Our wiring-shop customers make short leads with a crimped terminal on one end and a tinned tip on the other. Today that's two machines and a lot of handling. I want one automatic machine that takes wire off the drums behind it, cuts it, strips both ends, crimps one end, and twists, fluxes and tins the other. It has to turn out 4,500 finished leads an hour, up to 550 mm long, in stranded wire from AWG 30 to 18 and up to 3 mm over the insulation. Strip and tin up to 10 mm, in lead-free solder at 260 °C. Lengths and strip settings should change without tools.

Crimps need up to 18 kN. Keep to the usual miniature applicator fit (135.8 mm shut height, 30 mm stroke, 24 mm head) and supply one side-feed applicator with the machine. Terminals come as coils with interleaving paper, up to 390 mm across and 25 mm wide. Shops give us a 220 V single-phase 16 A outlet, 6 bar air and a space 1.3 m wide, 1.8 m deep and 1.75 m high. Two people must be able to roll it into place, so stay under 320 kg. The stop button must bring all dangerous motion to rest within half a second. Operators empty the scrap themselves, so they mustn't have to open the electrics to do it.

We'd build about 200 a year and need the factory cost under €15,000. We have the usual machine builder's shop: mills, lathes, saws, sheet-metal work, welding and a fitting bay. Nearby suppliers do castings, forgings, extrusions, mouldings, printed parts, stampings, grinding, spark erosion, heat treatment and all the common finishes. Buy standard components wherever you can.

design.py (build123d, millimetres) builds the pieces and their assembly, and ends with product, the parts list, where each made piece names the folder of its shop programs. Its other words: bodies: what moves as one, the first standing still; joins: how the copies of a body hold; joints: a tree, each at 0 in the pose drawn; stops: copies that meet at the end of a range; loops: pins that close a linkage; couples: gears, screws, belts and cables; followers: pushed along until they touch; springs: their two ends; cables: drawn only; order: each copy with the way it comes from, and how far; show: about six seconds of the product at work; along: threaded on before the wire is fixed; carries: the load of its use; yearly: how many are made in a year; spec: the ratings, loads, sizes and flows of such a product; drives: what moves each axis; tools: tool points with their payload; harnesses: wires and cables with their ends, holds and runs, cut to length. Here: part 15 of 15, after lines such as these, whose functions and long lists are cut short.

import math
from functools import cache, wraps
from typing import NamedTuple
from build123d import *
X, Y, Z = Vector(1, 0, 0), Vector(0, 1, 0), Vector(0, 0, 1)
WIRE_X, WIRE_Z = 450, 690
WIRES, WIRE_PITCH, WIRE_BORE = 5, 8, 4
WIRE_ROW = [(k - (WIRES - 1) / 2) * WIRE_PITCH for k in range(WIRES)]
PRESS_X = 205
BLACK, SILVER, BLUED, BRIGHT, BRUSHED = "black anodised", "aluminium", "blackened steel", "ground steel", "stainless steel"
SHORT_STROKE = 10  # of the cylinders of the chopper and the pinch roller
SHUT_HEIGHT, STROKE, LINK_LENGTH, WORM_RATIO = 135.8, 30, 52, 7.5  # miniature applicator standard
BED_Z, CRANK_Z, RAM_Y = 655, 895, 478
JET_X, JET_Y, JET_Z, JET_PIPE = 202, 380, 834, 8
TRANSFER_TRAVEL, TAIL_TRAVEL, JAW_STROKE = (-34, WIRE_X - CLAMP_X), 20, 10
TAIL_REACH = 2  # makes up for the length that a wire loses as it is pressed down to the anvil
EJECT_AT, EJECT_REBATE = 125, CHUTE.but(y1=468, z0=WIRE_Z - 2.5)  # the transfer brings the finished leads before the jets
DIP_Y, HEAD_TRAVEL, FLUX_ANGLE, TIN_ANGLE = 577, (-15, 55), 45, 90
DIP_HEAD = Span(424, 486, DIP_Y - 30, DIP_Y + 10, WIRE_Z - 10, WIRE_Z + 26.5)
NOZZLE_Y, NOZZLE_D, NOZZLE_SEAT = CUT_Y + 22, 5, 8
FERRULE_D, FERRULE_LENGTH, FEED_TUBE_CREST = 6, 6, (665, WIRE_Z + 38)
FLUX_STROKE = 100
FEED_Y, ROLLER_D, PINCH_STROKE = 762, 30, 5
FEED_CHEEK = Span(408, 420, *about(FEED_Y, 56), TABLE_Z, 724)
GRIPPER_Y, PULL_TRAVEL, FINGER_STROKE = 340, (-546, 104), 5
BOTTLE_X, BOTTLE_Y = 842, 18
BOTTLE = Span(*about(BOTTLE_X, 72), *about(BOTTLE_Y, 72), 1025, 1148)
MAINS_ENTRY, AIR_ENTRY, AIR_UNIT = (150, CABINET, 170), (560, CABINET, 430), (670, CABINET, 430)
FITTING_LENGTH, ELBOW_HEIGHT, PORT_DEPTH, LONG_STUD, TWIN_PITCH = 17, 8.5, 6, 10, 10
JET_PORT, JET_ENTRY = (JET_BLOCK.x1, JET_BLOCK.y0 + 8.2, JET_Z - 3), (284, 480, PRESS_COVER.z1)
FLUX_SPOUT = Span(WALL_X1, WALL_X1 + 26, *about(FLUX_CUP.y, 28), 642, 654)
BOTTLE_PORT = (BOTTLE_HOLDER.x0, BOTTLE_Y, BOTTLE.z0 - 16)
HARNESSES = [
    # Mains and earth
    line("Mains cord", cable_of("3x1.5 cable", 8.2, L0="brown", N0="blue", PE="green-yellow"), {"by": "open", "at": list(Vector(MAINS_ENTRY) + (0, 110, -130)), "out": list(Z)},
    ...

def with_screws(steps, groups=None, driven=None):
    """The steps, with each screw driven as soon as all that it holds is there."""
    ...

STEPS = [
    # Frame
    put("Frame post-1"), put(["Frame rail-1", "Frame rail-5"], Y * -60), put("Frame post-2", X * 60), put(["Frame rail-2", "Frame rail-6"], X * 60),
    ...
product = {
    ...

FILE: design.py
    "cables": [{"d": NOZZLE_D, "finish": BRUSHED, "through": [[body, [WIRE_X + x, *at], [0, -1, 0]] for body, at in (
        ("frame", (FEED_CHEEK.y0, WIRE_Z)), ("frame", FEED_TUBE_CREST), ("dip", (DIP_HEAD.y1, WIRE_Z)))]} for x in WIRE_ROW],  # the feed tubes between their ferrules
    "harnesses": HARNESSES,
    "order": with_screws(STEPS)[0],
    "show": [
        {"move": {"pull": PULL_TRAVEL[1], "head strip": HEAD_TRAVEL[0], "pinch": PINCH_STROKE}, "seconds": 0.3},
        {"move": {"upper finger": 4, "lower finger": 4}, "seconds": 0.1},
        {"move": {"pull": -400, "feed": 1925, "measuring wheel": 2265, "head strip": 0}, "seconds": 0.8},
        {"move": {"transfer": TRANSFER_TRAVEL[1]}, "seconds": 0.6},
        {"move": {"tail clamp": 8, "head clamp": 8}, "seconds": 0.1},
        {"move": {"upper blades": 12.5}, "seconds": 0.3},
        {"move": {"tail strip": -TAIL_TRAVEL, "head strip": 28, "upper finger": 0, "lower finger": 0}, "seconds": 0.3},
        {"move": {"upper blades": 0, "upper pad": 4.5, "lower pad": 4.5, "chopper": SHORT_STROKE}, "seconds": 0.2},
        {"move": {"transfer": 0, "twist": 70, "flux shuttle": FLUX_STROKE}, "seconds": 0.6},
        {"move": {"tail strip": TAIL_REACH, "upper pad": 0, "lower pad": 0, "chopper": 0, "head strip": HEAD_TRAVEL[1]}, "seconds": 0.3},
        {"move": {"crank": 360, "dip": FLUX_ANGLE, "twist": 0, "paper wheel": 20}, "seconds": 0.35},
        {"move": {"transfer": -WIRE_PITCH, "dip": 20}, "seconds": 0.1},
        {"move": {"crank": 720, "flux shuttle": 0, "paper wheel": 40}, "seconds": 0.35},
        {"move": {"transfer": -2 * WIRE_PITCH}, "seconds": 0.1},
        {"move": {"crank": 1080, "dip": TIN_ANGLE, "paper wheel": 60}, "seconds": 0.35},
        {"move": {"transfer": -3 * WIRE_PITCH}, "seconds": 0.1},
        {"move": {"crank": 1440, "paper wheel": 80}, "seconds": 0.35},
        {"move": {"transfer": -4 * WIRE_PITCH}, "seconds": 0.1},
        {"move": {"crank": 1800, "paper wheel": 100}, "seconds": 0.35},
        {"move": {"dip": 0, "tail strip": -TAIL_TRAVEL}, "seconds": 0.3},
        {"move": {"transfer": EJECT_AT, "pull": 0}, "seconds": 0.4},
        {"move": {"tail clamp": 0}, "seconds": 0.2},
        {"move": {"head strip": 0, "head clamp": 0, "transfer": 0, "tail strip": 0, "pinch": 0}, "seconds": 0.3},
    ],
    "spec": {
        "grams": 275000,
        "size": [1160, 1605, 1555],
        "volts": 220,
        "watts": 1800,
        "hot": {"Pot heater-1": 400, "Pot heater-2": 400, "Solder pot-1": 280},
        "mates": [["Air unit-1", "G1/4 port"], ["Servo bracket-1", "servo 60 input"], ["Worm box-1", "IEC 80 B14 input"],
                  ["Twister plate-1", "NEMA 23 mount"], ["Dip motor bracket-1", "NEMA 23 mount"]],
        "flows": [{"of": "air", "bar": 6, "in": list(Vector(AIR_UNIT) + (40, 30, 0)), "out": list(Vector(AIR_UNIT) + (-50, 30, 0)), "bore": 4},
                  {"of": "air", "bar": 2, "in": list(Vector(JET_PORT) + X * 3), "out": [JET_X, JET_Y, WIRE_Z + 10], "bore": 2},  # behind the throttle
                  {"of": "flux", "bar": 0, "in": [BOTTLE_X, BOTTLE_Y, BOTTLE.z], "out": list(Vector(BOTTLE_PORT) - X * ELBOW_HEIGHT - Z * 4), "bore": 2},
                  {"of": "flux", "bar": 0, "in": [FLUX_SPOUT.x1 + 3, FLUX_SPOUT.y, FLUX_SPOUT.z], "out": [FLUX_SPOUT.x0 + 10, FLUX_SPOUT.y, FLUX_SPOUT.z0 + 1], "bore": 2}],
        "work": [{"drive": "crank", "by": "motor", "out": "ram", "travel": STROKE}],
        "loads": [{"on": "Bolster-1", "newtons": 20000, "way": [0, 0, -1], "at": [PRESS_X, RAM_Y, BED_Z]}],  # the press's rating
    },
}
